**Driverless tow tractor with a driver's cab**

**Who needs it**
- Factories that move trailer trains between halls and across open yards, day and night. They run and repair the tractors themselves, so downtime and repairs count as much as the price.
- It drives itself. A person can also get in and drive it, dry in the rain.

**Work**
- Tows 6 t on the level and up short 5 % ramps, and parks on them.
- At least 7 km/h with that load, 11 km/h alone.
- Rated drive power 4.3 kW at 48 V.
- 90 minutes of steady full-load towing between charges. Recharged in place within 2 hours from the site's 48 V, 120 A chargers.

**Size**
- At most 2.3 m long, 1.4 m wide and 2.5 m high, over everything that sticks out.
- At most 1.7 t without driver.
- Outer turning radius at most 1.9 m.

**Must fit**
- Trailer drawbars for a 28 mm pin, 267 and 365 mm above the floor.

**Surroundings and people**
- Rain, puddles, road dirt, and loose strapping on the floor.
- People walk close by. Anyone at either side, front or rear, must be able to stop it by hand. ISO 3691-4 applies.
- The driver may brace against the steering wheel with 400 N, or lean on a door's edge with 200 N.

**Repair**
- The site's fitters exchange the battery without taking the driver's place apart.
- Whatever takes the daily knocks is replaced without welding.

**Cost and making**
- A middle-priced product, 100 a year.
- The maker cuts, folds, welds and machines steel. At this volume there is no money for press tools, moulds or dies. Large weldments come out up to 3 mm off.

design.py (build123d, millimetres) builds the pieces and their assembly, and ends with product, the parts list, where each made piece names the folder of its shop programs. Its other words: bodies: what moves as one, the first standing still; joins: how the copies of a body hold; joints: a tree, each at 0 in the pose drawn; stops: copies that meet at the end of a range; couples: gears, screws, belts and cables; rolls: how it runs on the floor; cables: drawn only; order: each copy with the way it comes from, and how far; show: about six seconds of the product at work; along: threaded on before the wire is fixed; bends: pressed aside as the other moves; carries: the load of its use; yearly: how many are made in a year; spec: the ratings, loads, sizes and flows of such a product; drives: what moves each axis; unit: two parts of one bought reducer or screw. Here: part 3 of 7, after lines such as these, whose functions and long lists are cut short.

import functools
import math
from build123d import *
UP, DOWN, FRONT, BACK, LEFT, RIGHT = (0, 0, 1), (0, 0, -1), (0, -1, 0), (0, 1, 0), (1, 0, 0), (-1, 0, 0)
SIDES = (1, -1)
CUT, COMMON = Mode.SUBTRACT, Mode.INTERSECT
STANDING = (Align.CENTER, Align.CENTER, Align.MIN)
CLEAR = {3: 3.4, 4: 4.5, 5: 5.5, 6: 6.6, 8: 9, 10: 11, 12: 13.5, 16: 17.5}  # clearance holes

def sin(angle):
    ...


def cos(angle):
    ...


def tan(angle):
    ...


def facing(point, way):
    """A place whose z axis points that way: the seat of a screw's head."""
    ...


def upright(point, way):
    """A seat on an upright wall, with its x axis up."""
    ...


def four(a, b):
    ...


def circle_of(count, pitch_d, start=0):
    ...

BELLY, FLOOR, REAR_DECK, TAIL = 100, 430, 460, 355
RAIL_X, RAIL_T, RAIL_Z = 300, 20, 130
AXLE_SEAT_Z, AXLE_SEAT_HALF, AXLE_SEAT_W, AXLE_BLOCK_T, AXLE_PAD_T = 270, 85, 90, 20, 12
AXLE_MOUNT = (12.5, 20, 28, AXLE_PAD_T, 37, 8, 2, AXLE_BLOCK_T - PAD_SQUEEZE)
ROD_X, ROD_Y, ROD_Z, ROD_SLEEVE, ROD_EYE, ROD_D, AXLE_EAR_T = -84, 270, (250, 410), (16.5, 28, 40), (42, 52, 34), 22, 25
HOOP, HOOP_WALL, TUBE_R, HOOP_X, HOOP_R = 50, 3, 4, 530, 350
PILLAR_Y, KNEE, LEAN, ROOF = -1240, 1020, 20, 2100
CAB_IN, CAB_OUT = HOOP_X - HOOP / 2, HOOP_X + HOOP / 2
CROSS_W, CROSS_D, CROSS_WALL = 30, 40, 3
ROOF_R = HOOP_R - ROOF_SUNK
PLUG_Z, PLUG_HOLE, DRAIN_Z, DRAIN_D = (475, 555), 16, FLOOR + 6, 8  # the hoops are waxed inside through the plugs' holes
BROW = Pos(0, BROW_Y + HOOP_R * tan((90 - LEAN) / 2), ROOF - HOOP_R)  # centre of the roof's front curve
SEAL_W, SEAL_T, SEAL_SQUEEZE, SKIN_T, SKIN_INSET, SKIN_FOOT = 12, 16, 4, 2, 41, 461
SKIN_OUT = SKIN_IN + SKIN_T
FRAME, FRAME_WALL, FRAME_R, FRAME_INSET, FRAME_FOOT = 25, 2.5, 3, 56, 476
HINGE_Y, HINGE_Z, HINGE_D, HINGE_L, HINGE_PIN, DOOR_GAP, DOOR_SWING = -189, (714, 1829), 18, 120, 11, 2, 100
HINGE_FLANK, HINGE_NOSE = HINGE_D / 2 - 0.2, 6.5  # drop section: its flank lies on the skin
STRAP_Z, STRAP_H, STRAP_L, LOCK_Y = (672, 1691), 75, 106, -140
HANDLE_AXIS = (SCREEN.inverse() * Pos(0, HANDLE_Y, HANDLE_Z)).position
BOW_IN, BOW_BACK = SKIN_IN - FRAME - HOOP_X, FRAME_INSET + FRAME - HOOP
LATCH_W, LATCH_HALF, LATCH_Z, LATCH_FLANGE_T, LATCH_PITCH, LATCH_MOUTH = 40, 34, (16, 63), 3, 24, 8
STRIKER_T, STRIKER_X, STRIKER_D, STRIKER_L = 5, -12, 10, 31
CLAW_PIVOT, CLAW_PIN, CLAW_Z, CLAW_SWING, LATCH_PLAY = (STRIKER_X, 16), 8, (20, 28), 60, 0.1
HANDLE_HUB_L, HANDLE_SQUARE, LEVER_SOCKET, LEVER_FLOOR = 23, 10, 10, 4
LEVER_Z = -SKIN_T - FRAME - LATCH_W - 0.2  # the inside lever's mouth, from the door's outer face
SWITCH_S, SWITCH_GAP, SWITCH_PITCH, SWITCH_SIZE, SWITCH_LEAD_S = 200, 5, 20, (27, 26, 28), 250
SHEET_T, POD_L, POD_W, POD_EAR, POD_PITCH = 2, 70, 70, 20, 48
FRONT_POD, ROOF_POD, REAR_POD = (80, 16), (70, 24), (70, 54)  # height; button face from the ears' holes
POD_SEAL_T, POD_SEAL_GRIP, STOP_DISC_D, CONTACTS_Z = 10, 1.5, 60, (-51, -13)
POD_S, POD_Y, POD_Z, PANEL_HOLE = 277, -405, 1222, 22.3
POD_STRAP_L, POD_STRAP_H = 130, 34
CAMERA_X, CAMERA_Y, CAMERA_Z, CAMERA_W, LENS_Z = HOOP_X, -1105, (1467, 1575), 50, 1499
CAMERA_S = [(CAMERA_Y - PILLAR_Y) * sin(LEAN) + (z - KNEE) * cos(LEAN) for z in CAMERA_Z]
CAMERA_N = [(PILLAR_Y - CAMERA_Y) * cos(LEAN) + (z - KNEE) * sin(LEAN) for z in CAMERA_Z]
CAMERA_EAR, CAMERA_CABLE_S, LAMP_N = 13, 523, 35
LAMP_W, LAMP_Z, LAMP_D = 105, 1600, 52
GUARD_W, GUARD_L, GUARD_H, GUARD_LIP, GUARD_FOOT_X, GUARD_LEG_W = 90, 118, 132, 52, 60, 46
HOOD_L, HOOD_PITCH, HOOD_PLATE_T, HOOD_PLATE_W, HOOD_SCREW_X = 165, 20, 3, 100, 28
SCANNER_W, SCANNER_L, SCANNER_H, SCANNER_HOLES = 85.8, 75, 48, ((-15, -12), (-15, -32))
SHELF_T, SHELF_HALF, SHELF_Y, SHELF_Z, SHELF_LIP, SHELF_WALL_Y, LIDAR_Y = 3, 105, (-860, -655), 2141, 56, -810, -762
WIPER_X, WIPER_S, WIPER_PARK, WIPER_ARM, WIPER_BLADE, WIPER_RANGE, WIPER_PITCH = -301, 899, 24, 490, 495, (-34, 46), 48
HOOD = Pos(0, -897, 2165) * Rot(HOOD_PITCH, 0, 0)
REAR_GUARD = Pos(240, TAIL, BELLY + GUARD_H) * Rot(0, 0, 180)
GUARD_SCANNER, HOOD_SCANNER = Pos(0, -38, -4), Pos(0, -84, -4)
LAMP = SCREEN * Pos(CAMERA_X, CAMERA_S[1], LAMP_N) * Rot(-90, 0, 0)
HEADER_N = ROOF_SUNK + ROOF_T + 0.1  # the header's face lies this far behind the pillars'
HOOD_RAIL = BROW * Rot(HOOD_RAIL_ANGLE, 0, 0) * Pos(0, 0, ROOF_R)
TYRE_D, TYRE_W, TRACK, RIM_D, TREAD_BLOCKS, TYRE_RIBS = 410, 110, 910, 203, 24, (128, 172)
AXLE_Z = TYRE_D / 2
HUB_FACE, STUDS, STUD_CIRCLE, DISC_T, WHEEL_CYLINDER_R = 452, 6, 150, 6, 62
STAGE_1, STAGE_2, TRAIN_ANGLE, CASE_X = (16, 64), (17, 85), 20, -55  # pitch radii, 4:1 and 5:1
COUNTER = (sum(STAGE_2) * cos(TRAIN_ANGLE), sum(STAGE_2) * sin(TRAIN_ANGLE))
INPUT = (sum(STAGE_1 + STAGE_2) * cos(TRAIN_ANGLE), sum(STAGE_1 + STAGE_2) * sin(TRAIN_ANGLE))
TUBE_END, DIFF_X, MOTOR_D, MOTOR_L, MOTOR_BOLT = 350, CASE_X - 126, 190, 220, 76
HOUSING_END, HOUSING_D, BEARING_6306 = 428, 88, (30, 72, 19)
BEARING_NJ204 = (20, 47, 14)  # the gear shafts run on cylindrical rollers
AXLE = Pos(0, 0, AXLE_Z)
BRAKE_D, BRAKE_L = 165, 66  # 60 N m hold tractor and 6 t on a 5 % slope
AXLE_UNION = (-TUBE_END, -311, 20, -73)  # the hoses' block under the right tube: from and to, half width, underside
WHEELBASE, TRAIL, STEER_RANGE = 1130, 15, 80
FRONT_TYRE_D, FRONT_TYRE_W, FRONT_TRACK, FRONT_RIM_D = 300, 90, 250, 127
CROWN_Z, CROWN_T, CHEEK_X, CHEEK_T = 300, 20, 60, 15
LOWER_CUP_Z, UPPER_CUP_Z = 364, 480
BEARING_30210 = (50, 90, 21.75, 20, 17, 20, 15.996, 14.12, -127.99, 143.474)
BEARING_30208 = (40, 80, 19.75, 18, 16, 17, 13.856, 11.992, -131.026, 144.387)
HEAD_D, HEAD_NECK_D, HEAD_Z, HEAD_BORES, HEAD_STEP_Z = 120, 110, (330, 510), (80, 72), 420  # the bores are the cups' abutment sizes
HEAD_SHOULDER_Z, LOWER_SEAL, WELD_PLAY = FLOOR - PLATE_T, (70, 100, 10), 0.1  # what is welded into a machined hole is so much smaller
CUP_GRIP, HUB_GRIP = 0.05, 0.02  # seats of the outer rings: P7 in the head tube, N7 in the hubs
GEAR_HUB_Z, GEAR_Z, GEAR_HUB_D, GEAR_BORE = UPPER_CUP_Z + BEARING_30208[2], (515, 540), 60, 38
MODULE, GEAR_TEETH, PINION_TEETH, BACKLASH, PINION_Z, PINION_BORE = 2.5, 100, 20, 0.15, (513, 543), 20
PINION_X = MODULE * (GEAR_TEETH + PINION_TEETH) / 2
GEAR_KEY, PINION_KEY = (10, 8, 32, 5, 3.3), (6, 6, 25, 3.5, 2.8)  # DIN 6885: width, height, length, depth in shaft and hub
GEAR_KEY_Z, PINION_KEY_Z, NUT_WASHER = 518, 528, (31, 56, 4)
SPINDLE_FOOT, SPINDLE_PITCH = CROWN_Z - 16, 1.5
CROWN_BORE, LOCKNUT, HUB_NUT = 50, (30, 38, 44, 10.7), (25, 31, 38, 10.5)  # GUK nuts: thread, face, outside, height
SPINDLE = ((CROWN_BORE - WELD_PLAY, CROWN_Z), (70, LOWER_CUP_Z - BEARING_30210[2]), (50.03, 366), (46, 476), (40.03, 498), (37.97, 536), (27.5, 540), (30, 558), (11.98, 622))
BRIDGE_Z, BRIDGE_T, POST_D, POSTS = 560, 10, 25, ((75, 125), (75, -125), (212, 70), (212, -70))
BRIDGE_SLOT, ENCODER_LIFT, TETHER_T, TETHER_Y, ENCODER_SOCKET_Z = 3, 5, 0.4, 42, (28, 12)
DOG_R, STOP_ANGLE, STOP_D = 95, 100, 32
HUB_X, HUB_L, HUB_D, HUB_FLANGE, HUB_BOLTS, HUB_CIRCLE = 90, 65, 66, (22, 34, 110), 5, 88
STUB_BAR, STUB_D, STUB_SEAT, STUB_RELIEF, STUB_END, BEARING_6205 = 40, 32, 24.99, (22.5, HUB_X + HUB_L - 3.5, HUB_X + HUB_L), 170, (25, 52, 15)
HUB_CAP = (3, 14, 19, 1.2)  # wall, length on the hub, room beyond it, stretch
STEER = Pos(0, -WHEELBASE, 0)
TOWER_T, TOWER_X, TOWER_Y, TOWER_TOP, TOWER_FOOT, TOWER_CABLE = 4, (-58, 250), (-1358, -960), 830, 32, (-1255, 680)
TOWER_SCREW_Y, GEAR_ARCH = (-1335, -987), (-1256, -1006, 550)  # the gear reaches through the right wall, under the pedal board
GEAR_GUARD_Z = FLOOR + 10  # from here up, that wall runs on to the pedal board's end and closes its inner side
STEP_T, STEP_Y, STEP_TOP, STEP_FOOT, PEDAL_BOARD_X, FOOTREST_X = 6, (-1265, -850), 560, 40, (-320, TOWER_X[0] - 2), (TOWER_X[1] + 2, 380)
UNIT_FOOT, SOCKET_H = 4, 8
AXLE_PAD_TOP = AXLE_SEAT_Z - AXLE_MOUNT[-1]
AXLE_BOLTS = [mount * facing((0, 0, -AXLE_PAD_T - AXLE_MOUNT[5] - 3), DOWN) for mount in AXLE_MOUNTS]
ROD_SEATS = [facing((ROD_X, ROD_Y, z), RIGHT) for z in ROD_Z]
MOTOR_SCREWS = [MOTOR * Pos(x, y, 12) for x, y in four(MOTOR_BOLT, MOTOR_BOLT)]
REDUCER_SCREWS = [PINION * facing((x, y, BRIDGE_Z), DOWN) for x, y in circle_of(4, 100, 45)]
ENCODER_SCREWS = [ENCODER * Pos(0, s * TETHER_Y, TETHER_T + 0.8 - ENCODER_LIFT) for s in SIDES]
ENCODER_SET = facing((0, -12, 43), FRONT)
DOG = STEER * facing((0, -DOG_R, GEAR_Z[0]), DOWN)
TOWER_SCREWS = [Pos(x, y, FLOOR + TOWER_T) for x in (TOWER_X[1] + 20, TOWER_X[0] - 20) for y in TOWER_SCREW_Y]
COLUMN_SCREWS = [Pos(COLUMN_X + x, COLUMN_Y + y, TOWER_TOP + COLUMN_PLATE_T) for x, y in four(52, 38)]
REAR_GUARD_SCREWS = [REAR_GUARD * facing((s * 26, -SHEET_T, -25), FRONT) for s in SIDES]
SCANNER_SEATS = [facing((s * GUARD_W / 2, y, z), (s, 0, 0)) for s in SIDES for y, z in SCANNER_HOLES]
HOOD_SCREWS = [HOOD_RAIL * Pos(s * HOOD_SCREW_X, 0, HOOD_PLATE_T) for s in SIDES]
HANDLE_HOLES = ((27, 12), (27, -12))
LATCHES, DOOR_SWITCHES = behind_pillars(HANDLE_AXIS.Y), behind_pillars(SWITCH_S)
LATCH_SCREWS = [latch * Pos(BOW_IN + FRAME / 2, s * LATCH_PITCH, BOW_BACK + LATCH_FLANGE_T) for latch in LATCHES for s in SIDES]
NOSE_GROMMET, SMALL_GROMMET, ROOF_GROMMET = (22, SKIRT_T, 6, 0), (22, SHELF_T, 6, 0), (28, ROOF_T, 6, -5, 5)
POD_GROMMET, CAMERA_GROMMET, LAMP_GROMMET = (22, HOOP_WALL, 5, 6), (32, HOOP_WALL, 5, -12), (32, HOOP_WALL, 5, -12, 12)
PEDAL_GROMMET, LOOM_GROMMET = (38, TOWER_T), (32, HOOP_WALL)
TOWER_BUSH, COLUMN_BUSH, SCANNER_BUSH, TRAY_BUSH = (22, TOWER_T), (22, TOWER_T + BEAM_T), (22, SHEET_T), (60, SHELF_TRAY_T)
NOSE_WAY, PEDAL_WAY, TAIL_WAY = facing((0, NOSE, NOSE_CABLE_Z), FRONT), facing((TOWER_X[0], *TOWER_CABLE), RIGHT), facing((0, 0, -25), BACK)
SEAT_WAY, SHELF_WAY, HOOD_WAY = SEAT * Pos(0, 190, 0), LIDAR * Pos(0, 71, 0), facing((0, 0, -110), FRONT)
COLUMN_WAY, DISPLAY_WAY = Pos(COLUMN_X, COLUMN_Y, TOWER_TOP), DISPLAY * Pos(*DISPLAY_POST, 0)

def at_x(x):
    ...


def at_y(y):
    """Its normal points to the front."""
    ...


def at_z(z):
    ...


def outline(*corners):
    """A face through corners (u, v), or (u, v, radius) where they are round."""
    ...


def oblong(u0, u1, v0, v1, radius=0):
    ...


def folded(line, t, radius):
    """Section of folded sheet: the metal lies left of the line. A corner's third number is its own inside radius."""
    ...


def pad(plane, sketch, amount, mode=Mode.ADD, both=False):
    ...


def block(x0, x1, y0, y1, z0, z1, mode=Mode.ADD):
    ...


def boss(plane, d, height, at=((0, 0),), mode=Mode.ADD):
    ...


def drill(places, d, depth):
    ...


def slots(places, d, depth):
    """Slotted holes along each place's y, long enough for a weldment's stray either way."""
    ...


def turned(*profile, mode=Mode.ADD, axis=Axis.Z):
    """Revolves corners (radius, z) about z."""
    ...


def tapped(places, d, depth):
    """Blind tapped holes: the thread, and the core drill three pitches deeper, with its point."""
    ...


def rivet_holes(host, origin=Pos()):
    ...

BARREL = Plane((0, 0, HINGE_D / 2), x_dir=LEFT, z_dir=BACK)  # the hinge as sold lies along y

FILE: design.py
def make_hinge_socket_half():
    with BuildPart() as half:
        boss(BARREL.offset(1), HINGE_D, HINGE_L / 2 - 1)
        fillet(half.edges().filter_by(GeomType.CIRCLE).sort_by(Axis.Y)[-1], HINGE_NOSE)
        pad(BARREL.offset(1), oblong(0, HINGE_FLANK, 0, HINGE_FLANK), HINGE_L / 2 - HINGE_NOSE - 2)
        boss(BARREL, HINGE_PIN + 0.2, 44, mode=CUT)
    return half.part


def make_hinge_ring():
    with BuildPart() as washer:
        boss(BARREL.offset(-0.98), HINGE_D, 1.96)
        boss(BARREL.offset(-1), HINGE_PIN + 0.2, 2, mode=CUT)
    return washer.part


def make_strap_leaf():
    """The quarter panel's leaf; the origin is on the knuckle."""
    with BuildPart() as leaf:
        block(4, 9, -STRAP_L, 0, -STRAP_H / 2, STRAP_H / 2)
        boss(at_z(-STRAP_H / 2), 18, STRAP_H)
        block(-10, 10, -10, 10, -20.2, 20.2, CUT)
        boss(at_z(-STRAP_H / 2), 8, STRAP_H)
    return leaf.part


STRAP_KNUCKLE = (SKIN_OUT - 4, TAIL + 37)


def make_strap_base():
    with BuildPart() as base:
        block(CAB_IN + 8 - STRAP_KNUCKLE[0], -1, -37, -32, -STRAP_H / 2, STRAP_H / 2)
        block(-6, -1, -37, 0, -20, 20)
        boss(at_z(-20), 18, 40)
        boss(at_z(-20), 8.1, 40, mode=CUT)
        slots([upright((HOOP_X - STRAP_KNUCKLE[0], -32, s * 20), BACK) for s in SIDES], CLEAR[6], 5)
    return base.part


def make_handle_base():
    """x points to the rear, z out of the door."""
    with BuildPart() as base:
        pad(Plane.XY, oblong(-42, 38, -22, 22, 6), 16)
        boss(at_z(-HANDLE_HUB_L), 20, HANDLE_HUB_L)
        boss(at_z(-80), 12.1, 100, mode=CUT)
        boss(Plane.XY, 5, 12, HANDLE_HOLES, CUT)
    return base.part


def make_handle_lever():
    """Its square goes through the latch, into the inside lever."""
    back, end, half = -HANDLE_HUB_L - 3, LEVER_Z - LEVER_SOCKET, HANDLE_SQUARE / 2
    with BuildPart() as lever:
        boss(at_z(16.2), 32, 20)
        pad(at_z(26), outline((0, -16), (45, -19), (142, -10, 4), (142, 10, 4), (45, 19), (0, 16)), 11)
        pad(at_z(8), oblong(132, 142, -9, 9, 3), 20)  # its tip returns toward the door
        boss(at_z(37), 20, 2)  # lock barrel
        boss(at_z(back), 12, 20 - back)
        boss(at_z(back), 19, 2.9)
        block(-half, half, -half, half, end, back)
        boss(at_z(end), 6, 18, mode=CUT)
        block(-5, 5, -1, 1, 35, 39, CUT)  # keyhole
    return lever.part


def make_inside_lever():
    back, half = LEVER_Z - LEVER_SOCKET - LEVER_FLOOR, HANDLE_SQUARE / 2 + 0.1
    with BuildPart() as lever:
        boss(at_z(back), 24, LEVER_SOCKET + LEVER_FLOOR)
        pad(at_z(back), outline((0, -11), (110, -9, 6), (110, 9, 6), (0, 11)), 8)
        block(-half, half, -half, half, LEVER_Z - LEVER_SOCKET, LEVER_Z, CUT)
        boss(at_z(back), CLEAR[6], LEVER_FLOOR, mode=CUT)
    return lever.part


def make_latch_case():
    """Its flange lies on the door's bow; its mouth opens toward the cab, wide enough for the door's stray."""
    inner, (z0, z1), (x, y) = BOW_IN - LATCH_W, CLAW_Z, CLAW_PIVOT
    with BuildPart() as case:
        pad(at_x(inner), oblong(-LATCH_HALF, LATCH_HALF, *LATCH_Z, 3), LATCH_W)
        block(BOW_IN, BOW_IN + FRAME - 2, -LATCH_HALF, LATCH_HALF, BOW_BACK, BOW_BACK + LATCH_FLANGE_T)
        block(inner, x + LATCH_MOUTH, -LATCH_MOUTH, LATCH_MOUTH, LATCH_Z[0], STRIKER_L + 5, CUT)
        block(inner, x + LATCH_MOUTH + 2, -LATCH_MOUTH - 2, y + 14, z0 - LATCH_PLAY, z1 + LATCH_PLAY, CUT)  # the claw's room
        boss(at_z(z0 - 1), CLAW_PIN, z1 - z0 + 2, [CLAW_PIVOT])
        boss(at_x(inner), 1.45 * HANDLE_SQUARE, LATCH_W, [(0, -HANDLE_AXIS.Z - HOOP)], CUT)  # the follower turns in here
        drill([LATCHES[0].inverse() * screw for screw in LATCH_SCREWS[:2]], CLEAR[6], LATCH_FLANGE_T)
    return case.part


def make_latch_claw():
    """The striker turns it shut, and a pawl holds it in a safety catch and a main one. Only the jaw that holds the striker is drawn"""
    face, (z0, z1) = STRIKER_X - STRIKER_D / 2 - LATCH_PLAY, CLAW_Z
    with BuildPart() as claw:
        pad(at_z(z0), outline((face, -1), (face, CLAW_PIVOT[1]), (face - 7, CLAW_PIVOT[1], 4), (face - 7, 1 - LATCH_MOUTH), (face - SEAL_SQUEEZE - 1, 1 - LATCH_MOUTH)), z1 - z0)  # its tip is ramped
        boss(at_z(z0), 2 * CLAW_PIN, z1 - z0, [CLAW_PIVOT])
        boss(at_z(z0), CLAW_PIN + LATCH_PLAY, z1 - z0, [CLAW_PIVOT], CUT)
    return claw.part


def make_striker():
    """Its slots set the door's squeeze on the seal."""
    with BuildPart() as striker:
        pad(Plane.XY, oblong(-21, BOW_IN - 2, -LATCH_HALF, LATCH_HALF, 4), STRIKER_T)
        boss(Plane.XY, STRIKER_D, STRIKER_L, [(STRIKER_X, 0)])
        chamfer(striker.edges().sort_by(Axis.Z)[-1], 1)
        slots([Pos(0, s * LATCH_PITCH, STRIKER_T) * Rot(0, 0, 90) for s in SIDES], CLEAR[6], STRIKER_T)
    return striker.part


def make_door_switch():
    """It senses the door's bow, which comes near enough only in the latch's main catch."""
    face, (w, length, h) = BOW_IN - SWITCH_GAP, SWITCH_SIZE
    with BuildPart() as switch:
        pad(Plane.XY, oblong(face - w, face, -length, length, 3), UNIT_FOOT)
        pad(Plane.XY, oblong(face - w, face, -length / 2, length / 2, 2), h)
        boss(Plane.XY, CLEAR[4], UNIT_FOOT, [(0, s * SWITCH_PITCH) for s in SIDES], CUT)
    return switch.part


# ---------------------------------------------------------------- pods, sensors and wiper
def pod(h, face):
    """A folded box on two ears; the button's wall faces +x. Its corners are welded shut; the beads are left off"""
    t, half, back, bend = SHEET_T, POD_W / 2, face - POD_L, 2 * SHEET_T
    with BuildPart() as box:
        pad(at_x(back + bend), folded([(half, 0), (half, h), (-half, h), (-half, 0)], t, t), POD_L - 2 * bend)
        for s in SIDES:
            block(back + t + 0.4, face - t - 0.4, s * (half - t), s * half, 0, h - bend - 1)
        block(-POD_EAR / 2 - t, POD_EAR / 2 + t, -half, half, 0, bend + 2, CUT)
        pad(at_x(-POD_EAR / 2), folded([(POD_PITCH + 9, t), (half, t), (half, bend + 2)], t, t), POD_EAR)
        pad(at_x(-POD_EAR / 2), folded([(-half, bend + 2), (-half, t), (-POD_PITCH - 9, t)], t, t), POD_EAR)
        pad(at_y(0), folded([(face, 0), (face, h), (back, h), (back, 0)], t, t), half - bend, both=True)
        for x in (back, face - t):
            block(x, x + t, 0.5 - half, half - 0.5, 0, h - bend - 1)
        drill([Pos(0, s * POD_PITCH, t) for s in SIDES], CLEAR[5], t)
        drill([facing((face, 0, h / 2), LEFT)], PANEL_HOLE, t)
    return box.part


def make_front_pod():
    return pod(*FRONT_POD)


def make_roof_pod():
    return pod(*ROOF_POD)


def make_rear_pod():
    return pod(*REAR_POD)


def pod_plan(inset, radius):
    return oblong(REAR_POD[1] - POD_L + inset, REAR_POD[1] - inset, inset - POD_W / 2, POD_W / 2 - inset, radius)


def make_pod_floor():
    """It closes a stop button's pod where that overhangs the hoop; the hoop's grommet lies in its hole."""
    with BuildPart() as floor:
        pad(Plane.XY, pod_plan(0, 1), SHEET_T)
        pad(Plane.XY, oblong(-POD_EAR / 2, POD_EAR / 2, -POD_PITCH - 9, POD_PITCH + 9, 2), SHEET_T)
        boss(Plane.XY, CLEAR[5], SHEET_T, [(0, s * POD_PITCH) for s in SIDES], CUT)
        boss(Plane.XY, POD_GROMMET[0] + 3, SHEET_T, mode=CUT)
    return floor.part


def make_pod_seal():
    """Closed-cell foam, glued on the floor. The pod's walls go down over it and squeeze it all round; it grips the lead."""
    _, _, bore, x = POD_GROMMET
    with BuildPart() as seal:
        pad(Plane.XY, pod_plan(SHEET_T - POD_SEAL_GRIP, 1), POD_SEAL_T)
        boss(Plane.XY, bore, POD_SEAL_T, [(x, 0)], CUT)
    return seal.part


def make_pod_strap():
    with BuildPart() as strap:
        with BuildSketch(at_x(CAB_OUT)):
            with Locations((POD_Y, ROOF - TUBE_R - POD_STRAP_H / 2)):
                RectangleRounded(POD_STRAP_L, POD_STRAP_H, 3)
                SlotOverall(POD_STRAP_H - 8, 10, 90, mode=CUT)
                with Locations((0, 6)), GridLocations(POD_STRAP_L - 20, 0, 2, 1):
                    Circle(4, mode=CUT)  # plug welds
        extrude(amount=SHEET_T)
    return strap.part


def make_pillar_plug():
    r = PLUG_HOLE / 2
    with BuildPart() as plug:
        turned((0, -HOOP_WALL - 4), (r - 1, -HOOP_WALL - 4), (r + 1, -HOOP_WALL), (r, -HOOP_WALL), (r, 0), (r + 3, 0), (r + 3, 4, 3), (0, 4))
    return plug.part


def make_button_body():
    """For a panel hole of 22.3; its disc seats at z = 0, and seals the hole."""
    with BuildPart() as body:
        turned((0, -13), (11, -13), (11, 0), (STOP_DISC_D / 2, 0), (STOP_DISC_D / 2, 1.5), (14.75, 1.5), (14.75, 11, 1.2), (9.2, 11), (9.2, 5), (0, 5))
    return body.part


def make_stop_head():
    with BuildPart() as head:
        turned((0, 10), (9.05, 10), (9.05, 20), (20, 20, 1.5), (20, 39, 9.5), (0, 39))
    return head.part


def make_button_nut():
    with BuildPart() as nut:
        boss(at_z(-6), 29, 6)
        boss(at_z(-6), 22, 6, mode=CUT)
        boss(at_z(-6), 2.9, 6, circle_of(12, 29), CUT)
    return nut.part


def make_contact_block():
    """Both contacts and the end of their lead are potted in it."""
    with BuildPart() as contacts:
        pad(at_z(CONTACTS_Z[0]), oblong(-14.75, 14.75, -19, 19, 3), CONTACTS_Z[1] - CONTACTS_Z[0])
    return contacts.part


def make_marker_lamp():
    with BuildPart() as lamp:
        turned((0, -36), (11, -36), (11, 0), (25, 0), (25, 6), (23, 6), (23, 32, 22), (0, 32))
    return lamp.part


def make_key_switch():
    with BuildPart() as switch:
        turned((0, -45), (11, -45), (11, 0), (14.75, 0), (14.75, 14, 1.2), (0, 14))
        block(-11, 11, -1.2, 1.2, 14, 38)
    return switch.part


def make_selector():
    with BuildPart() as switch:
        turned((0, -45), (11, -45), (11, 0), (14.75, 0), (14.75, 11, 1.2), (0, 11))
        pad(at_z(11), oblong(-4, 4, -22, 13, 3), 16)
    return switch.part


def make_push_button():
    with BuildPart() as button:
        turned((0, -45), (11, -45), (11, 0), (14.75, 0), (14.75, 11, 1.2), (11, 11), (11, 13), (0, 13))
    return button.part


def make_camera_bracket():
    """A folded wedge on the front pillar, in the screen's coordinates."""
    t, half, bend = SHEET_T, CAMERA_W / 2, 2 * SHEET_T
    (s0, s1), (n0, n1) = CAMERA_S, CAMERA_N
    face = Plane((0, s0, n0), x_dir=LEFT, z_dir=(0, -sin(LEAN), cos(LEAN)))
    high = CAMERA_Z[1] - CAMERA_Z[0]
    with BuildPart() as wedge:
        pad(Plane(face.location * Pos(0, high - 8, 0) * Rot(90, 0, 0)), folded([(half, -80), (half, 0), (-half, 0), (-half, -80)], t, t), high - 14)
        pad(at_x(0), outline((s0 + 1, 1), (s1 - 1, 1), (s1 - 1, 90), (s0 + 1, 90)), half, COMMON, both=True)
        pad(at_x(0), folded([(s1 + CAMERA_EAR + 9, t), (s1, t), (s1, n1), (s0, n0), (s0, t), (s0 - CAMERA_EAR - 9, t)], t, t), half - bend, both=True)
        drill([Pos(0, along, t) for along in (s0 - CAMERA_EAR, s1 + CAMERA_EAR)], CLEAR[5], t)
        lens = face.location * Pos(0, LENS_Z - CAMERA_Z[0], 0)
        drill([lens], 16.5, t)
        drill([lens * Pos(0, s * 16, 0) for s in SIDES], CLEAR[3], t)
        drill([facing((0, s1, LAMP_N), BACK)], 10.5, t)
    return wedge.part


def make_camera():
    with BuildPart() as camera:
        pad(at_z(-14), oblong(-16, 16, -21, 21, 3), 14)
        turned((0, 0), (8, 0), (8, 4), (6, 4), (6, 2.5), (0, 3.5))
        boss(at_z(-8), 3, 8, [(0, 16), (0, -16)], CUT)
    return camera.part

def make_work_lamp():
    """Its yoke stands on the left camera bracket, by a hollow stud that takes the lead."""
    body = Plane((LAMP.inverse() * Pos(CAMERA_X, CAMERA_Y, LAMP_Z + LAMP_W / 2) * Rot(90, 0, 0)))
    with BuildPart() as lamp:
        pad(body, oblong(-LAMP_W / 2, LAMP_W / 2, -LAMP_W / 2, LAMP_W / 2, 20), -LAMP_D)
        fillet(lamp.edges().filter_by(lambda e: abs(body.to_local_coords(e.center()).Z) < 0.01), 5)
        block(-17, 17, -13, 13, 0, 3)
        for s in SIDES:
            block(s * 13, s * 17, -13, 13, 0, 40)
        boss(at_z(-12), 10, 12)
    return lamp.part


def visor(length, scanner):
    """Top, front lip and two sides of one blank; the origin is on the top's rear edge."""
    t, half = SHEET_T, GUARD_W / 2
    with BuildPart() as cover:
        pad(at_y(0), folded([(half, -GUARD_LIP), (half, 0), (-half, 0), (-half, -GUARD_LIP)], t, t), length - 2 * t)
        pad(at_x(0), folded([(0, 0), (-length, 0), (-length, -GUARD_LIP)], t, t), half - 2 * t, both=True)
        block(0.5 - half, half - 0.5, -length, t - length, -GUARD_LIP, -2 * t - 1)
        for s in SIDES:
            block(s * (half - t), s * half, t + 0.4 - length, 10 - length, -GUARD_LIP, -2 * t - 1)
        drill([scanner * seat for seat in SCANNER_SEATS], CLEAR[4], t)
    return cover.part


def make_scanner_guard():
    return visor(GUARD_L, GUARD_SCANNER)


def make_guard_leg():
    t, x = SHEET_T, GUARD_W / 2
    with BuildPart() as leg:
        pad(at_y(0), folded([(GUARD_FOOT_X + 9, t - GUARD_H), (x + t, t - GUARD_H), (x + t, -10)], t, t), GUARD_LEG_W / 2, both=True)
        drill([Pos(GUARD_FOOT_X, 0, t - GUARD_H)], CLEAR[5], t)
    return leg.part


def make_scanner_hood():
    return visor(HOOD_L, HOOD_SCANNER)


def make_hood_cheek():
    with BuildPart() as cheek:
        pad(at_x(GUARD_W / 2), outline((0, 8 - GUARD_LIP), (-100, 8 - GUARD_LIP, 2), (-100, -118, 4), (0, -150)), SHEET_T)
    return cheek.part


def make_hood_bracket():
    """The hood's back plate, with a foot that lies on the roof."""
    foot = HOOD.inverse() * HOOD_RAIL
    a, toe = ((foot * Pos(0, y, HOOD_PLATE_T)).position for y in (0, -14))
    heel = a.Z - a.Y * (toe.Z - a.Z) / (toe.Y - a.Y)
    with BuildPart() as plate:
        pad(at_x(0), folded([(0, 2), (0, heel), (toe.Y, toe.Z)], HOOD_PLATE_T, HOOD_PLATE_T), HOOD_PLATE_W / 2, both=True)
        drill([HOOD.inverse() * screw for screw in HOOD_SCREWS], CLEAR[6], HOOD_PLATE_T)
        drill([HOOD_WAY], *SMALL_GROMMET[:2])
    return plate.part


def make_rear_scanner_bracket():
    t, half = SHEET_T, GUARD_W / 2
    with BuildPart() as strap:
        pad(at_z(-50), folded([(half, -70), (half, 0), (-half, 0), (-half, -70)], t, t), 50)
        drill([REAR_GUARD.inverse() * screw for screw in REAR_GUARD_SCREWS], CLEAR[6], t)
        drill([TAIL_WAY], *SCANNER_BUSH)
        drill([GUARD_SCANNER * seat for seat in SCANNER_SEATS], CLEAR[4], t)
    return strap.part


def make_scanner():
    with BuildPart() as scanner:
        pad(at_z(-SCANNER_H), oblong(-SCANNER_W / 2, SCANNER_W / 2, -SCANNER_L, 0, 5), SCANNER_H)
        block(-30, 30, -16, 0, -95, -SCANNER_H)
        boss(at_y(10), 12, 10, [(0, -22)])
        drill(SCANNER_SEATS, 4, 12)
    return scanner.part


def make_scanner_optics():
    with BuildPart() as optics:
        with Locations((0, -45, -SCANNER_H)):
            Cone(26, 20, 47, rotation=(180, 0, 0), align=STANDING)
        fillet(optics.edges().sort_by(Axis.Z)[0], 3)
    return optics.part


def make_lidar_shelf():
    t = SHELF_T
    with BuildPart() as shelf:
        pad(at_y(SHELF_Y[1]), folded([(SHELF_HALF, 2000), (SHELF_HALF, SHELF_Z), (-SHELF_HALF, SHELF_Z), (-SHELF_HALF, 2000)], t, t), SHELF_Y[1] - SHELF_WALL_Y)
        boss(at_x(-2 * SHELF_HALF), 2 * ROOF_R, 4 * SHELF_HALF, [(BROW.position.Y, BROW.position.Z)], CUT)
        pad(at_x(0), folded([(SHELF_Y[1], SHELF_Z), (SHELF_Y[0], SHELF_Z), (SHELF_Y[0], SHELF_Z - SHELF_LIP)], t, t), SHELF_HALF - 2 * t, both=True)
        rivet_holes("Lidar shelf-1")
        drill([SHELF_WAY], *SMALL_GROMMET[:2])
    return shelf.part


def make_lidar():
    with BuildPart() as lidar:
        pad(Plane.XY, oblong(-46, 46, -32.5, 32.5, 5), 4)
        pad(Plane.XY, oblong(-32.5, 32.5, -32.5, 32.5, 6), 34)
        turned((0, 34), (27, 34), (22, 42), (0, 42))
        boss(at_y(42), 12, 10, [(0, 24)])
        boss(Plane.XY, CLEAR[4], 4, four(40, 22), CUT)
    return lidar.part


def make_lidar_dome():
    with BuildPart() as dome:
        turned((0, 42), (20, 42), (20, 64, 19), (0, 64))
    return dome.part


def make_antenna():
    with BuildPart() as puck:
        turned((0, -16), (8, -16), (8, 0), (32, 0), (32, 12, 8), (0, 12))
    return puck.part


def make_wiper_motor():
    back = -HEADER_N - CROSS_D
    with BuildPart() as motor:
        pad(at_z(back - 4), oblong(-58, 58, -12, 12, 6), 4)
        pad(at_z(back - 44), oblong(-34, 34, -16, 50, 14), 42)
        with Locations((30, 34, back - 46)):
            Cylinder(26, 110, rotation=(0, 90, 0), align=STANDING)
        boss(at_z(back - 4), 16, 22 - back + 4)
        boss(at_z(back - 20), 10.1, 120, mode=CUT)
        boss(at_z(back - 4), CLEAR[6], 4, [(s * WIPER_PITCH, 0) for s in SIDES], CUT)
    return motor.part


def make_wiper_spindle():
    with BuildPart() as spindle:
        boss(at_z(-HEADER_N - CROSS_D - 19.8), 10, HEADER_N + CROSS_D + 45)
        boss(at_z(22.2), 15, 3.8)
        block(-4.5, 4.5, -4.5, 4.5, 26, 39.5)
        boss(at_z(26), 5, 20, mode=CUT)
    return spindle.part


def make_wiper_arm():
    with BuildPart() as arm:
        pad(at_z(26), outline((-14, 28, 8), (-14, -40), (-5, -WIPER_ARM - 12, 3), (5, -WIPER_ARM - 12, 3), (14, -40), (14, 28, 8)), 22)
        pad(at_x(0), outline((-40, 26), (-120, 40), (-WIPER_ARM - 20, 40), (-WIPER_ARM - 20, 26)), 20, CUT, both=True)
        block(-4.55, 4.55, -4.55, 4.55, 26, 40, CUT)
        boss(at_z(40), 17, 8, mode=CUT)
    return arm.part


def make_wiper_blade():
    half = WIPER_BLADE / 2
    with BuildPart() as blade:
        pad(at_x(0), outline((-half, 6), (half, 6), (half, 13), (40, 28), (22, 40), (-10, 40), (-40, 28), (-half, 13)), 7, both=True)
        block(-1.5, 1.5, -half, half, -0.9, 6)
    return blade.part


def make_tail_lamp():
    with BuildPart() as lamp:
        pad(Plane.XY, oblong(-22, 22, -60, 60, 8), 4)
        pad(Plane.XY, oblong(-22, 22, -43, 43, 8), 24)
        boss(Plane.XY, CLEAR[5], 4, [(0, 52), (0, -52)], CUT)
    return lamp.part


# ---------------------------------------------------------------- rear axle, bought complete
def train_outline(inset):
    with BuildSketch() as sketch:
        for centre, r in (((0, 0), 104), (COUNTER, 82), (INPUT, 48)):
            with Locations(centre):
                Circle(r - inset)
        make_hull()
    return sketch.sketch


def make_axle_case():
    pad_top, ear, (x0, x1, half, low) = AXLE_PAD_TOP - AXLE_Z, ROD_Z[0] - AXLE_Z, AXLE_UNION
    with BuildPart() as case:
        pad(at_x(CASE_X - 114), train_outline(6), 114)
        pad(at_x(CASE_X - 66), train_outline(0), 18)  # joint of the two halves
        boss(at_x(CASE_X - 186), 136, 80)
        boss(at_x(-TUBE_END), 70, 2 * TUBE_END)
        pad(at_x(CASE_X - 4), Pos(*INPUT) * oblong(-95, 95, -95, 95, 22), 16)
        pad(at_x(ROD_X), outline((INPUT[0], ear - 45), (ROD_Y + 24, ear - 24, 20), (ROD_Y + 24, ear + 24, 20), (INPUT[0], ear + 55)), AXLE_EAR_T)  # the torque rod's ear
        for s in SIDES:
            boss(at_x(s * (TUBE_END - 10) - 10), 78, 20)
            boss(at_x(s * (TUBE_END + 3) - 3), 188, 6)  # brake backplate
            boss(Plane((s * TUBE_END, 0, 0), z_dir=(s, 0, 0)), HOUSING_D, HOUSING_END - TUBE_END)
            block(s * RAIL_X - AXLE_SEAT_W / 2, s * RAIL_X + AXLE_SEAT_W / 2, -80, 80, pad_top - AXLE_PAD_T, pad_top)
            block(s * RAIL_X - 28, s * RAIL_X + 28, -30, 30, 0, pad_top)
        boss(at_z(90), 14, 26, [(CASE_X - 30, 20)])  # breather
        block(x0, x1, -half, half, low, 0)
        pad(at_x(CASE_X - 90), train_outline(14), 70, CUT)
        boss(at_x(CASE_X - 163), 118, 80, mode=CUT)
        boss(at_x(-HOUSING_END), 52, 2 * HOUSING_END, mode=CUT)
        for x in (CASE_X - 179, CASE_X - 20):
            boss(at_x(x), 75, 16, mode=CUT)
        for s in SIDES:
            boss(Plane((s * HOUSING_END, 0, 0), z_dir=(-s, 0, 0)), *BEARING_6306[1:], mode=CUT)
        boss(at_x(CASE_X - 104), BEARING_NJ204[1], 98, [COUNTER, INPUT], CUT)
        boss(at_x(CASE_X - 6), 36, 18, [INPUT], CUT)
        boss(at_x(CASE_X + 7), 110, 5, [INPUT], CUT)  # the motor's spigot
        drill([AXLE.inverse() * bolt for bolt in AXLE_BOLTS], AXLE_MOUNT[2], 30)
        drill([AXLE.inverse() * screw for screw in MOTOR_SCREWS], 10, 28)
        drill([AXLE.inverse() * ROD_SEATS[0]], 16, AXLE_EAR_T)
    return case.part


def axle_bearing(bore, outside, width):
    with BuildPart() as bearing:
        turned((bore / 2 + 0.03, 0), (outside / 2, 0), (outside / 2, width), (bore / 2 + 0.03, width))
    return bearing.part


def make_input_shaft():
    with BuildPart() as shaft:
        boss(at_x(CASE_X - 103), 20, 100)
        boss(at_x(CASE_X - 89.8), 26, 69.6)
        boss(at_x(CASE_X - 86), 2 * STAGE_1[0] - 0.4, 27)
        pad(at_x(CASE_X - 19), hexagon(13.05), 16, CUT)
    return shaft.part


def make_countershaft():
    with BuildPart() as shaft:
        boss(at_x(CASE_X - 103), 20, 96)
        boss(at_x(CASE_X - 89.8), 26, 69.6)
        boss(at_x(CASE_X - 85), 2 * STAGE_1[1] - 0.4, 25)
        boss(at_x(CASE_X - 57), 2 * STAGE_2[0] - 0.4, 34)
    return shaft.part


def make_differential():
    with BuildPart() as carrier:
        boss(at_x(CASE_X - 179), 45, 175)
        boss(at_x(CASE_X - 162.8), 56, 142.6)
        boss(at_x(CASE_X - 55), 2 * STAGE_2[1] - 0.4, 30)
        boss(at_x(DIFF_X - 34), 108, 68)
        boss(at_x(DIFF_X - 27), 88, 54, mode=CUT)
        boss(at_x(CASE_X - 180), 30.1, 180, mode=CUT)
        with Locations((DIFF_X, 0, 0)):
            Cylinder(6, 100)  # cross pin and its two bevel pinions
            for s in SIDES:
                with Locations(Pos(0, 0, s * 20) * Rot(90 - 90 * s, 0, 0)):
                    Cone(11.5, 21.5, 17, align=STANDING)
    return carrier.part


def half_shaft(diff):
    """Side gear, shaft, hub and studs; z points to the wheel, and the differential's middle lies at diff."""
    with BuildPart() as shaft:
        turned((0, diff + 12.5), (20, diff + 12.5), (36, diff + 22), (36, diff + 26.8), (15, diff + 26.8), (15, HOUSING_END + 0.2), (22, HOUSING_END + 0.2), (22, HUB_FACE - 12),
               (88, HUB_FACE - 12), (88, HUB_FACE), (54, HUB_FACE), (54, HUB_FACE + 44, 10), (0, HUB_FACE + 48))
        boss(at_z(HUB_FACE), 12, 24, circle_of(STUDS, STUD_CIRCLE))
    return shaft.part


def make_left_half_shaft():
    return half_shaft(DIFF_X)


def make_right_half_shaft():
    return half_shaft(-DIFF_X)


def make_brake_drum():
    with BuildPart() as drum:
        turned((84, TUBE_END + 8), (90, TUBE_END + 8), (90, HUB_FACE - 12, 4), (22, HUB_FACE - 12), (22, HUB_FACE - 19), (84, HUB_FACE - 19))
    return drum.part


def make_brake_shoes():
    bore = HOUSING_D / 2 + 1
    with BuildPart() as shoes:
        turned((bore, TUBE_END + 6), (76, TUBE_END + 6), (76, TUBE_END + 14), (83.5, TUBE_END + 14), (83.5, TUBE_END + 64), (76, TUBE_END + 64), (76, TUBE_END + 20), (bore, TUBE_END + 20))
        block(-26, 26, -100, 100, TUBE_END + 12, TUBE_END + 70, CUT)
        with Locations((0, -WHEEL_CYLINDER_R, TUBE_END + 24)):
            Cylinder(13, 56, rotation=(0, 90, 0))  # wheel cylinder
    return shoes.part


def make_motor_stator():
    """z runs from the flange to the brake, y is up."""
    with BuildPart() as motor:
        boss(Plane.XY, MOTOR_D - 20, MOTOR_L)
        with Locations((0, 0, 30)):
            with PolarLocations(MOTOR_D / 2 - 6, 24, 7.5):
                Box(12, 5, MOTOR_L - 50, align=STANDING)
        pad(Plane.XY, oblong(-95, 95, -95, 95, 22), 12)
        boss(at_z(-4.5), 109.96, 4.5)
        pad(at_z(68), oblong(-45, 45, 80, 148, 6), 90)  # terminal box
        boss(at_z(18), 101, MOTOR_L - 36, mode=CUT)
        boss(at_z(-5), 25.06, MOTOR_L + 5, mode=CUT)
        boss(Plane.XY, CLEAR[10], 12, four(MOTOR_BOLT, MOTOR_BOLT), CUT)
    return motor.part


def make_motor_rotor():
    with BuildPart() as rotor:
        turned((0, -14), (12.5, -14), (12.5, 18.2), (18, 18.2), (18, 35), (50, 35), (50, MOTOR_L - 35), (18, MOTOR_L - 35), (18, MOTOR_L - 18.2), (12.5, MOTOR_L - 18.2),
               (12.5, MOTOR_L + 24), (5, MOTOR_L + 24), (5, MOTOR_L + BRAKE_L + 15), (0, MOTOR_L + BRAKE_L + 15))
        pad(at_z(-30), hexagon(13), 16)  # the spline
    return rotor.part


def make_brake_magnet():
    with BuildPart() as magnet:
        turned((71, 0), (BRAKE_D / 2, 0), (BRAKE_D / 2, BRAKE_L, 3), (14, BRAKE_L), (14, 12.3), (71, 12.3))
    return magnet.part


def make_brake_disc():
    with BuildPart() as disc:
        turned((12.5, 0.15), (68, 0.15), (68, 12.15), (12.5, 12.15))
    return disc.part


def make_motor_encoder():
    with BuildPart() as encoder:
        turned((5.1, 0), (29, 0), (29, 23, 3), (0, 23), (0, 17), (5.1, 17))
    return encoder.part


def tyre_section(d, w, rim):
    r, half, bead = d / 2, w / 2, rim / 2
    outer = [(bead, 14 - half), (bead + 17.5, 14 - half), (bead + 21, 3 - half), ((r + bead) / 2, -half, 150), (r, 6 - half, 20)]
    inner = [(bead + 4, 24 - half), ((r + bead) / 2, 12 - half, 40), (r - 18, 18 - half, 14)]
    with BuildSketch() as section:
        add(outline(*outer, *[(p[0], -p[1], *p[2:]) for p in outer[::-1]]))
        add(outline(*inner, *[(p[0], -p[1], *p[2:]) for p in inner[::-1]]), mode=CUT)
        with Locations((r, half / 4), (r, -half / 4)):
            Rectangle(14, 6, mode=CUT)
    return section.sketch


def make_rear_tyre():
    with BuildPart() as tyre:
        revolve(Plane.XZ * tyre_section(TYRE_D, TYRE_W, RIM_D), Axis.Z)
        for s in SIDES:
            with Locations((0, 0, s * (TYRE_W / 2 - 3))):
                for r in TYRE_RIBS:
                    Torus(r, 4)
            with Locations((0, 0, s * (TYRE_W / 2 - 12))):
                with PolarLocations(TYRE_D / 2 - 3, TREAD_BLOCKS, 90 * s / TREAD_BLOCKS):
                    Box(22, 11, 38, mode=CUT)
    return tyre.part


def make_front_tyre():
    with BuildPart() as tyre:
        revolve(Plane.XZ * tyre_section(FRONT_TYRE_D, FRONT_TYRE_W, FRONT_RIM_D), Axis.Z)
    return tyre.part


def rim(d, w, disc, t, bore):
    r, half = d / 2, w / 2 - 14
    with BuildPart() as steel:
        turned((r, -half), (r + 17, -half), (r + 17, -half - 7, 3), (r - 4.5, -half - 7, 5), (r - 4.5, disc), (bore / 2, disc), (bore / 2, disc + t), (r - 4.5, disc + t),
               (r - 4.5, half + 7, 5), (r + 17, half + 7, 3), (r + 17, half), (r, half))
    return steel.part


def make_rear_rim():
    with BuildPart() as wheel:
        add(rim(RIM_D, TYRE_W, HUB_FACE - TRACK / 2, DISC_T, 108.4))
        boss(at_z(-20), CLEAR[12], 40, circle_of(STUDS, STUD_CIRCLE), CUT)
    return wheel.part


def make_front_rim():
    with BuildPart() as wheel:
        add(rim(FRONT_RIM_D, FRONT_TYRE_W, HUB_X + HUB_FLANGE[1] - FRONT_TRACK / 2, 5, HUB_D + 0.4))
        boss(at_z(-20), CLEAR[8], 40, circle_of(HUB_BOLTS, HUB_CIRCLE), CUT)
    return wheel.part


# ---------------------------------------------------------------- steering
def make_head_tube():
    """Its shoulder bears under the deck. A puller gets behind each cup, and the lower seal has a seat of its own."""
    (z0, z1), r, neck, seal_z = HEAD_Z, HEAD_D / 2, (HEAD_NECK_D - WELD_PLAY) / 2, HEAD_Z[0] + LOWER_SEAL[2]
    seal, lower, upper = ((d - CUP_GRIP) / 2 for d in (LOWER_SEAL[1], BEARING_30210[1], BEARING_30208[1]))
    wide, narrow = (d / 2 for d in HEAD_BORES)
    with BuildPart() as head:
        turned((seal + 1, z0), (r - 1, z0), (r, z0 + 1), (r, HEAD_SHOULDER_Z), (neck, HEAD_SHOULDER_Z), (neck, z1 - 1), (neck - 1, z1), (upper + 1, z1), (upper, z1 - 1),
               (upper, UPPER_CUP_Z), (narrow, UPPER_CUP_Z), (narrow, HEAD_STEP_Z), (wide, HEAD_STEP_Z), (wide, LOWER_CUP_Z), (lower, LOWER_CUP_Z),
               (lower, seal_z + 1), (lower + 1, seal_z), (seal, seal_z), (seal, z0 + 1))
    return head.part


def make_spindle():
    w, _, length, depth, _ = GEAR_KEY
    with BuildPart() as spindle:
        z = SPINDLE_FOOT
        for d, top in SPINDLE:
            boss(at_z(z), d, top - z)
            z = top
        for size, ends in ((1, [(SPINDLE[0][0], SPINDLE_FOOT), *[SPINDLE[k] for k in (1, 2, 3, 7, 8)]]), (0.5, [SPINDLE[4]])):
            chamfer(spindle.edges().filter_by(GeomType.CIRCLE).filter_by(lambda e: any(abs(2 * e.radius - d) + abs(e.arc_center.Z - z) < 1e-3 for d, z in ends)), size)
        for s in SIDES:
            with BuildSketch(at_x(s * (GEAR_BORE / 2 - depth))):
                with Locations((0, GEAR_KEY_Z)):
                    SlotOverall(length, w, 90)
            extrude(amount=s * 10, mode=CUT)
    return spindle.part


def make_fork_crown():
    with BuildPart() as crown:
        pad(at_z(CROWN_Z - CROWN_T), oblong(-CHEEK_X - 10, CHEEK_X + 10, -60, 70, 10), CROWN_T)
        drill([Pos(0, 0, CROWN_Z)], CROWN_BORE, CROWN_T)
    return crown.part


def make_fork_cheek():
    z = FRONT_TYRE_D / 2
    with BuildPart() as cheek:
        pad(at_x(CHEEK_X - CHEEK_T), outline((-50, CROWN_Z - CROWN_T), (TRAIL - 34, z - 36, 28), (TRAIL + 34, z - 36, 28), (60, CROWN_Z - CROWN_T)), CHEEK_T)
        drill([facing((CHEEK_X, TRAIL, z), LEFT)], STUB_D, CHEEK_T)
    return cheek.part


def make_stub_axle():
    (relief, z0, z1), thread_r = STUB_RELIEF, BEARING_6205[0] / 2
    shoulder, r = CHEEK_X - CHEEK_T, (STUB_D - WELD_PLAY) / 2
    half = [(STUB_BAR / 2, shoulder), (r, shoulder), (r, HUB_X - 0.5), (r - 0.5, HUB_X), (STUB_SEAT / 2, HUB_X), (STUB_SEAT / 2, z0),
            (relief / 2, z0), (relief / 2, z1), (thread_r, z1), (thread_r, STUB_END - 1.5), (thread_r - 1.5, STUB_END), (0, STUB_END)]
    with BuildPart() as axle:
        turned(*[(r, -z) for r, z in half[::-1]], *half)
    return axle.part


HUB_SHOULDER_D = 46


def make_front_hub():
    (z0, z1, flange), r, seat, width = HUB_FLANGE, HUB_D / 2, BEARING_6205[1] - HUB_GRIP, BEARING_6205[2]
    bore = [(seat / 2 + 0.5, HUB_L), (seat / 2, HUB_L - 0.5), (seat / 2, HUB_L - width), (HUB_SHOULDER_D / 2, HUB_L - width)]
    with BuildPart() as hub:
        turned((r - 1, 0), (r, 1), (r, z0), (flange / 2, z0), (flange / 2, z1), (r, z1), (r, HUB_L - 1), (r - 1, HUB_L), *bore, *[(x, HUB_L - z) for x, z in bore[::-1]])
        boss(at_z(z0), 8, z1 - z0, circle_of(HUB_BOLTS, HUB_CIRCLE), CUT)
    return hub.part


def make_hub_cap():
    """The origin is on the hub's outer end. It is drawn at its free size, and stretches over the hub."""
    t, grip, room, stretch = HUB_CAP
    r = (HUB_D - stretch) / 2
    with BuildPart() as cap:
        turned((r, -grip), (r + t, -grip), (r + t, room + t, 5), (0, room + t), (0, room), (r - t, room, 2), (r - t, 0), (r, 0))
    return cap.part


SPACER = (32, 25.5, HUB_L - 2 * BEARING_6205[2])


def make_hub_spacer():
    with BuildPart() as spacer:
        boss(Plane.XY, SPACER[0], SPACER[2])
        boss(Plane.XY, SPACER[1], SPACER[2], mode=CUT)
    return spacer.part


def gear_outline(teeth):
    """Involute teeth, 20 degrees, one of them on +x."""
    pitch = MODULE * teeth / 2
    base, root, tip = pitch * cos(20), pitch - 1.25 * MODULE, pitch + MODULE

    def flank(r, k, side):
        roll = math.acos(min(base / r, 1))
        half = (math.pi * MODULE / 2 - BACKLASH) / (2 * pitch) + tan(20) - math.radians(20) - math.tan(roll) + roll
        angle = 2 * math.pi * k / teeth + side * half
        return Vector(r * math.cos(angle), r * math.sin(angle))

    low, edges = max(base, root), []
    for k in range(teeth):
        for side in (-1, 1):
            edges.append(Edge.make_three_point_arc(*[flank(r, k, side) for r in (low, pitch, tip)]))
            if low > root:
                edges.append(Edge.make_line(flank(root, k, side), flank(low, k, side)))
        edges += [Edge.make_line(flank(tip, k, -1), flank(tip, k, 1)), Edge.make_line(flank(root, k, 1), flank(root, k + 1, -1))]
    return Face(Wire(edges))


def make_steering_gear():
    with BuildPart() as gear:
        pad(at_z(GEAR_Z[0]), gear_outline(GEAR_TEETH), GEAR_Z[1] - GEAR_Z[0])
        turned((0, GEAR_HUB_Z), (GEAR_HUB_D / 2 - 1, GEAR_HUB_Z), (GEAR_HUB_D / 2, GEAR_HUB_Z + 1), (GEAR_HUB_D / 2, GEAR_Z[0]), (0, GEAR_Z[0]))
        turned((0, GEAR_HUB_Z), (GEAR_BORE / 2 + 0.5, GEAR_HUB_Z), (GEAR_BORE / 2, GEAR_HUB_Z + 0.5), (GEAR_BORE / 2, GEAR_Z[1]), (0, GEAR_Z[1]), mode=CUT)
        block(-GEAR_BORE / 2 - GEAR_KEY[4], GEAR_BORE / 2 + GEAR_KEY[4], -GEAR_KEY[0] / 2, GEAR_KEY[0] / 2, GEAR_HUB_Z, GEAR_Z[1], CUT)
        drill([STEER.inverse() * DOG], 10, 30)
    return gear.part


def make_steering_pinion():
    with BuildPart() as pinion:
        pad(at_z(PINION_Z[0]), gear_outline(PINION_TEETH), PINION_Z[1] - PINION_Z[0])
        turned((0, PINION_Z[0]), (PINION_BORE / 2, PINION_Z[0]), (PINION_BORE / 2, PINION_Z[1] - 0.5), (PINION_BORE / 2 + 0.5, PINION_Z[1]), (0, PINION_Z[1]), mode=CUT)
        block(0, PINION_BORE / 2 + PINION_KEY[4], -PINION_KEY[0] / 2, PINION_KEY[0] / 2, *PINION_Z, CUT)
    return pinion.part


def make_bridge_post():
    with BuildPart() as post:
        boss(Plane.XY, POST_D, BRIDGE_Z - FLOOR)
        tapped([Pos(0, 0, BRIDGE_Z - FLOOR)], 10, 22)
    return post.part


def make_stop_post():
    with BuildPart() as post:
        boss(Plane.XY, STOP_D, GEAR_Z[0] - FLOOR - 2)
    return post.part


def make_bridge_plate():
    """Its slots set the gears' backlash."""
    with BuildPart() as plate:
        with BuildSketch(at_z(BRIDGE_Z)):
            add(outline((-45, -58, 15), (62, -152, 20), (240, -88, 20), (240, 88, 20), (62, 152, 20), (-45, 58, 15)))
            with Locations(*POSTS):
                SlotCenterToCenter(BRIDGE_SLOT, CLEAR[10], mode=CUT)
            Circle(12, mode=CUT)
            with Locations((PINION_X, 0)):
                Circle(40.2, mode=CUT)
        extrude(amount=BRIDGE_T)
        drill([STEER.inverse() * screw for screw in REDUCER_SCREWS], CLEAR[6], BRIDGE_T)
        drill([STEER.inverse() * screw for screw in ENCODER_SCREWS], 4, 20)
    return plate.part


def make_gearmotor_case():
    """The origin is on its flange; the shaft points down."""
    with BuildPart() as case:
        pad(Plane.XY, oblong(-45, 45, -45, 45, 8), 24)
        boss(at_z(-4), 80, 4)
        boss(at_z(24), 88, 62)
        pad(at_z(86), oblong(-40, 40, -40, 40, 6), 22)
        pad(at_z(108), oblong(-30, 30, -30, 30, 6), 105)
        boss(at_x(-44), 18, 14, [(0, 190)])
        boss(at_z(-4), 25.06, 40, mode=CUT)
        boss(at_z(10), 40, 12, mode=CUT)
        boss(Plane.XY, 6, 14, circle_of(4, 100, 45), CUT)
    return case.part


def make_gearmotor_shaft():
    w, _, length, depth, _ = PINION_KEY
    top = BRIDGE_Z + BRIDGE_T
    with BuildPart() as shaft:
        turned((3, PINION_Z[0] + 0.5), (9.99, PINION_Z[0] + 0.5), (9.99, PINION_Z[1]), (12.5, PINION_Z[1]), (12.5, top + 10.1), (19, top + 10.1), (19, top + 21.9), (12.5, top + 21.9),
               (12.5, top + 35), (0, top + 35), (0, PINION_Z[0] + 20), (3, PINION_Z[0] + 20))
        with BuildSketch(at_x(PINION_BORE / 2 - depth)):
            with Locations((0, PINION_KEY_Z)):
                SlotOverall(length, w, 90)
        extrude(amount=10, mode=CUT)
    return shaft.part


def make_encoder_body():
    """It rides on the spindle, clear of the bridge plate."""
    with BuildPart() as body:
        turned((0, 0), (29, 0), (29, 38, 3), (0, 38))
        boss(at_x(26), 12, 14, [(0, z) for z in ENCODER_SOCKET_Z])
        boss(Plane.XY, 20.1, 38, mode=CUT)
    return body.part


def make_encoder_tether():
    """Two spring legs keep the encoder from turning and give to run-out; their slots take up the bridge plate's setting."""
    t, foot = TETHER_T, -ENCODER_LIFT
    with BuildPart() as tether:
        pad(at_x(0), folded([(-TETHER_Y - 7, foot), (-33, foot), (-33, -t), (33, -t), (33, foot), (TETHER_Y + 7, foot)], t, 2 * t), 10, both=True)
        boss(at_z(-t), 54, t)
        boss(at_z(-t), 24, t, mode=CUT)
        with BuildSketch(at_z(foot)):
            with Locations((0, TETHER_Y), (0, -TETHER_Y)):
                SlotCenterToCenter(BRIDGE_SLOT + 1, CLEAR[5])
        extrude(amount=t, mode=CUT)
    return tether.part


def make_encoder_hub():
    with BuildPart() as hub:
        turned((6, 1), (10, 1), (10, 38.1), (12, 38.1), (12, 47), (6, 47))
        drill([ENCODER_SET], 4, 8)
    return hub.part


# ---------------------------------------------------------------- driver's place
def make_tower():
    """It guards the steering gears; the cowl closes its front, and comes off to reach them."""
    t, (x0, x1), (y0, y1) = TOWER_T, TOWER_X, TOWER_Y
    with BuildPart() as tower:
        pad(at_y(y1 - 2 * t), folded([(x1 - t, TOWER_TOP), (x0, TOWER_TOP), (x0, FLOOR + t), (x0 - TOWER_FOOT, FLOOR + t)], t, t), y1 - y0 - 2 * t)
        pad(at_x(x0 + 2 * t), folded([(y1, FLOOR + 1), (y1, TOWER_TOP), (y0, TOWER_TOP)], t, t), x1 - x0 - 4 * t)
        pad(at_x(x0), outline((y1 - 2 * t, GEAR_GUARD_Z), (STEP_Y[1], GEAR_GUARD_Z, t), (STEP_Y[1], STEP_TOP, 2 * STEP_T), (y1 - 2 * t, STEP_TOP)), t)
        block(x0 - TOWER_FOOT, x0 + t, STEP_Y[0] - STEP_FOOT - 3, GEAR_ARCH[0], FLOOR, FLOOR + 4 * t, CUT)  # for the pedal board's foot
        block(x0 - TOWER_FOOT, x0 + t, *GEAR_ARCH[:2], FLOOR, GEAR_ARCH[2], CUT)
        drill(TOWER_SCREWS, CLEAR[8], t)
        drill(COLUMN_SCREWS, CLEAR[8], 16)
        rivet_holes("Steering tower-1")
        drill([COLUMN_WAY, DISPLAY_WAY], *TOWER_BUSH)
        drill([PEDAL_WAY], *PEDAL_GROMMET)
    return tower.part


def make_tower_side():
    t, x, (y0, y1) = TOWER_T, TOWER_X[1], TOWER_Y
    with BuildPart() as side:
        pad(at_y(y1 - 2 * t), folded([(x + TOWER_FOOT, FLOOR + t), (x, FLOOR + t), (x, TOWER_TOP)], t, t), y1 - y0 - 2 * t)
        block(x - t, x + TOWER_FOOT, STEP_Y[0] - STEP_FOOT - 3, GEAR_ARCH[0], FLOOR, FLOOR + 4 * t, CUT)  # for the footrest's foot
        drill(TOWER_SCREWS, CLEAR[8], t)
    return side.part
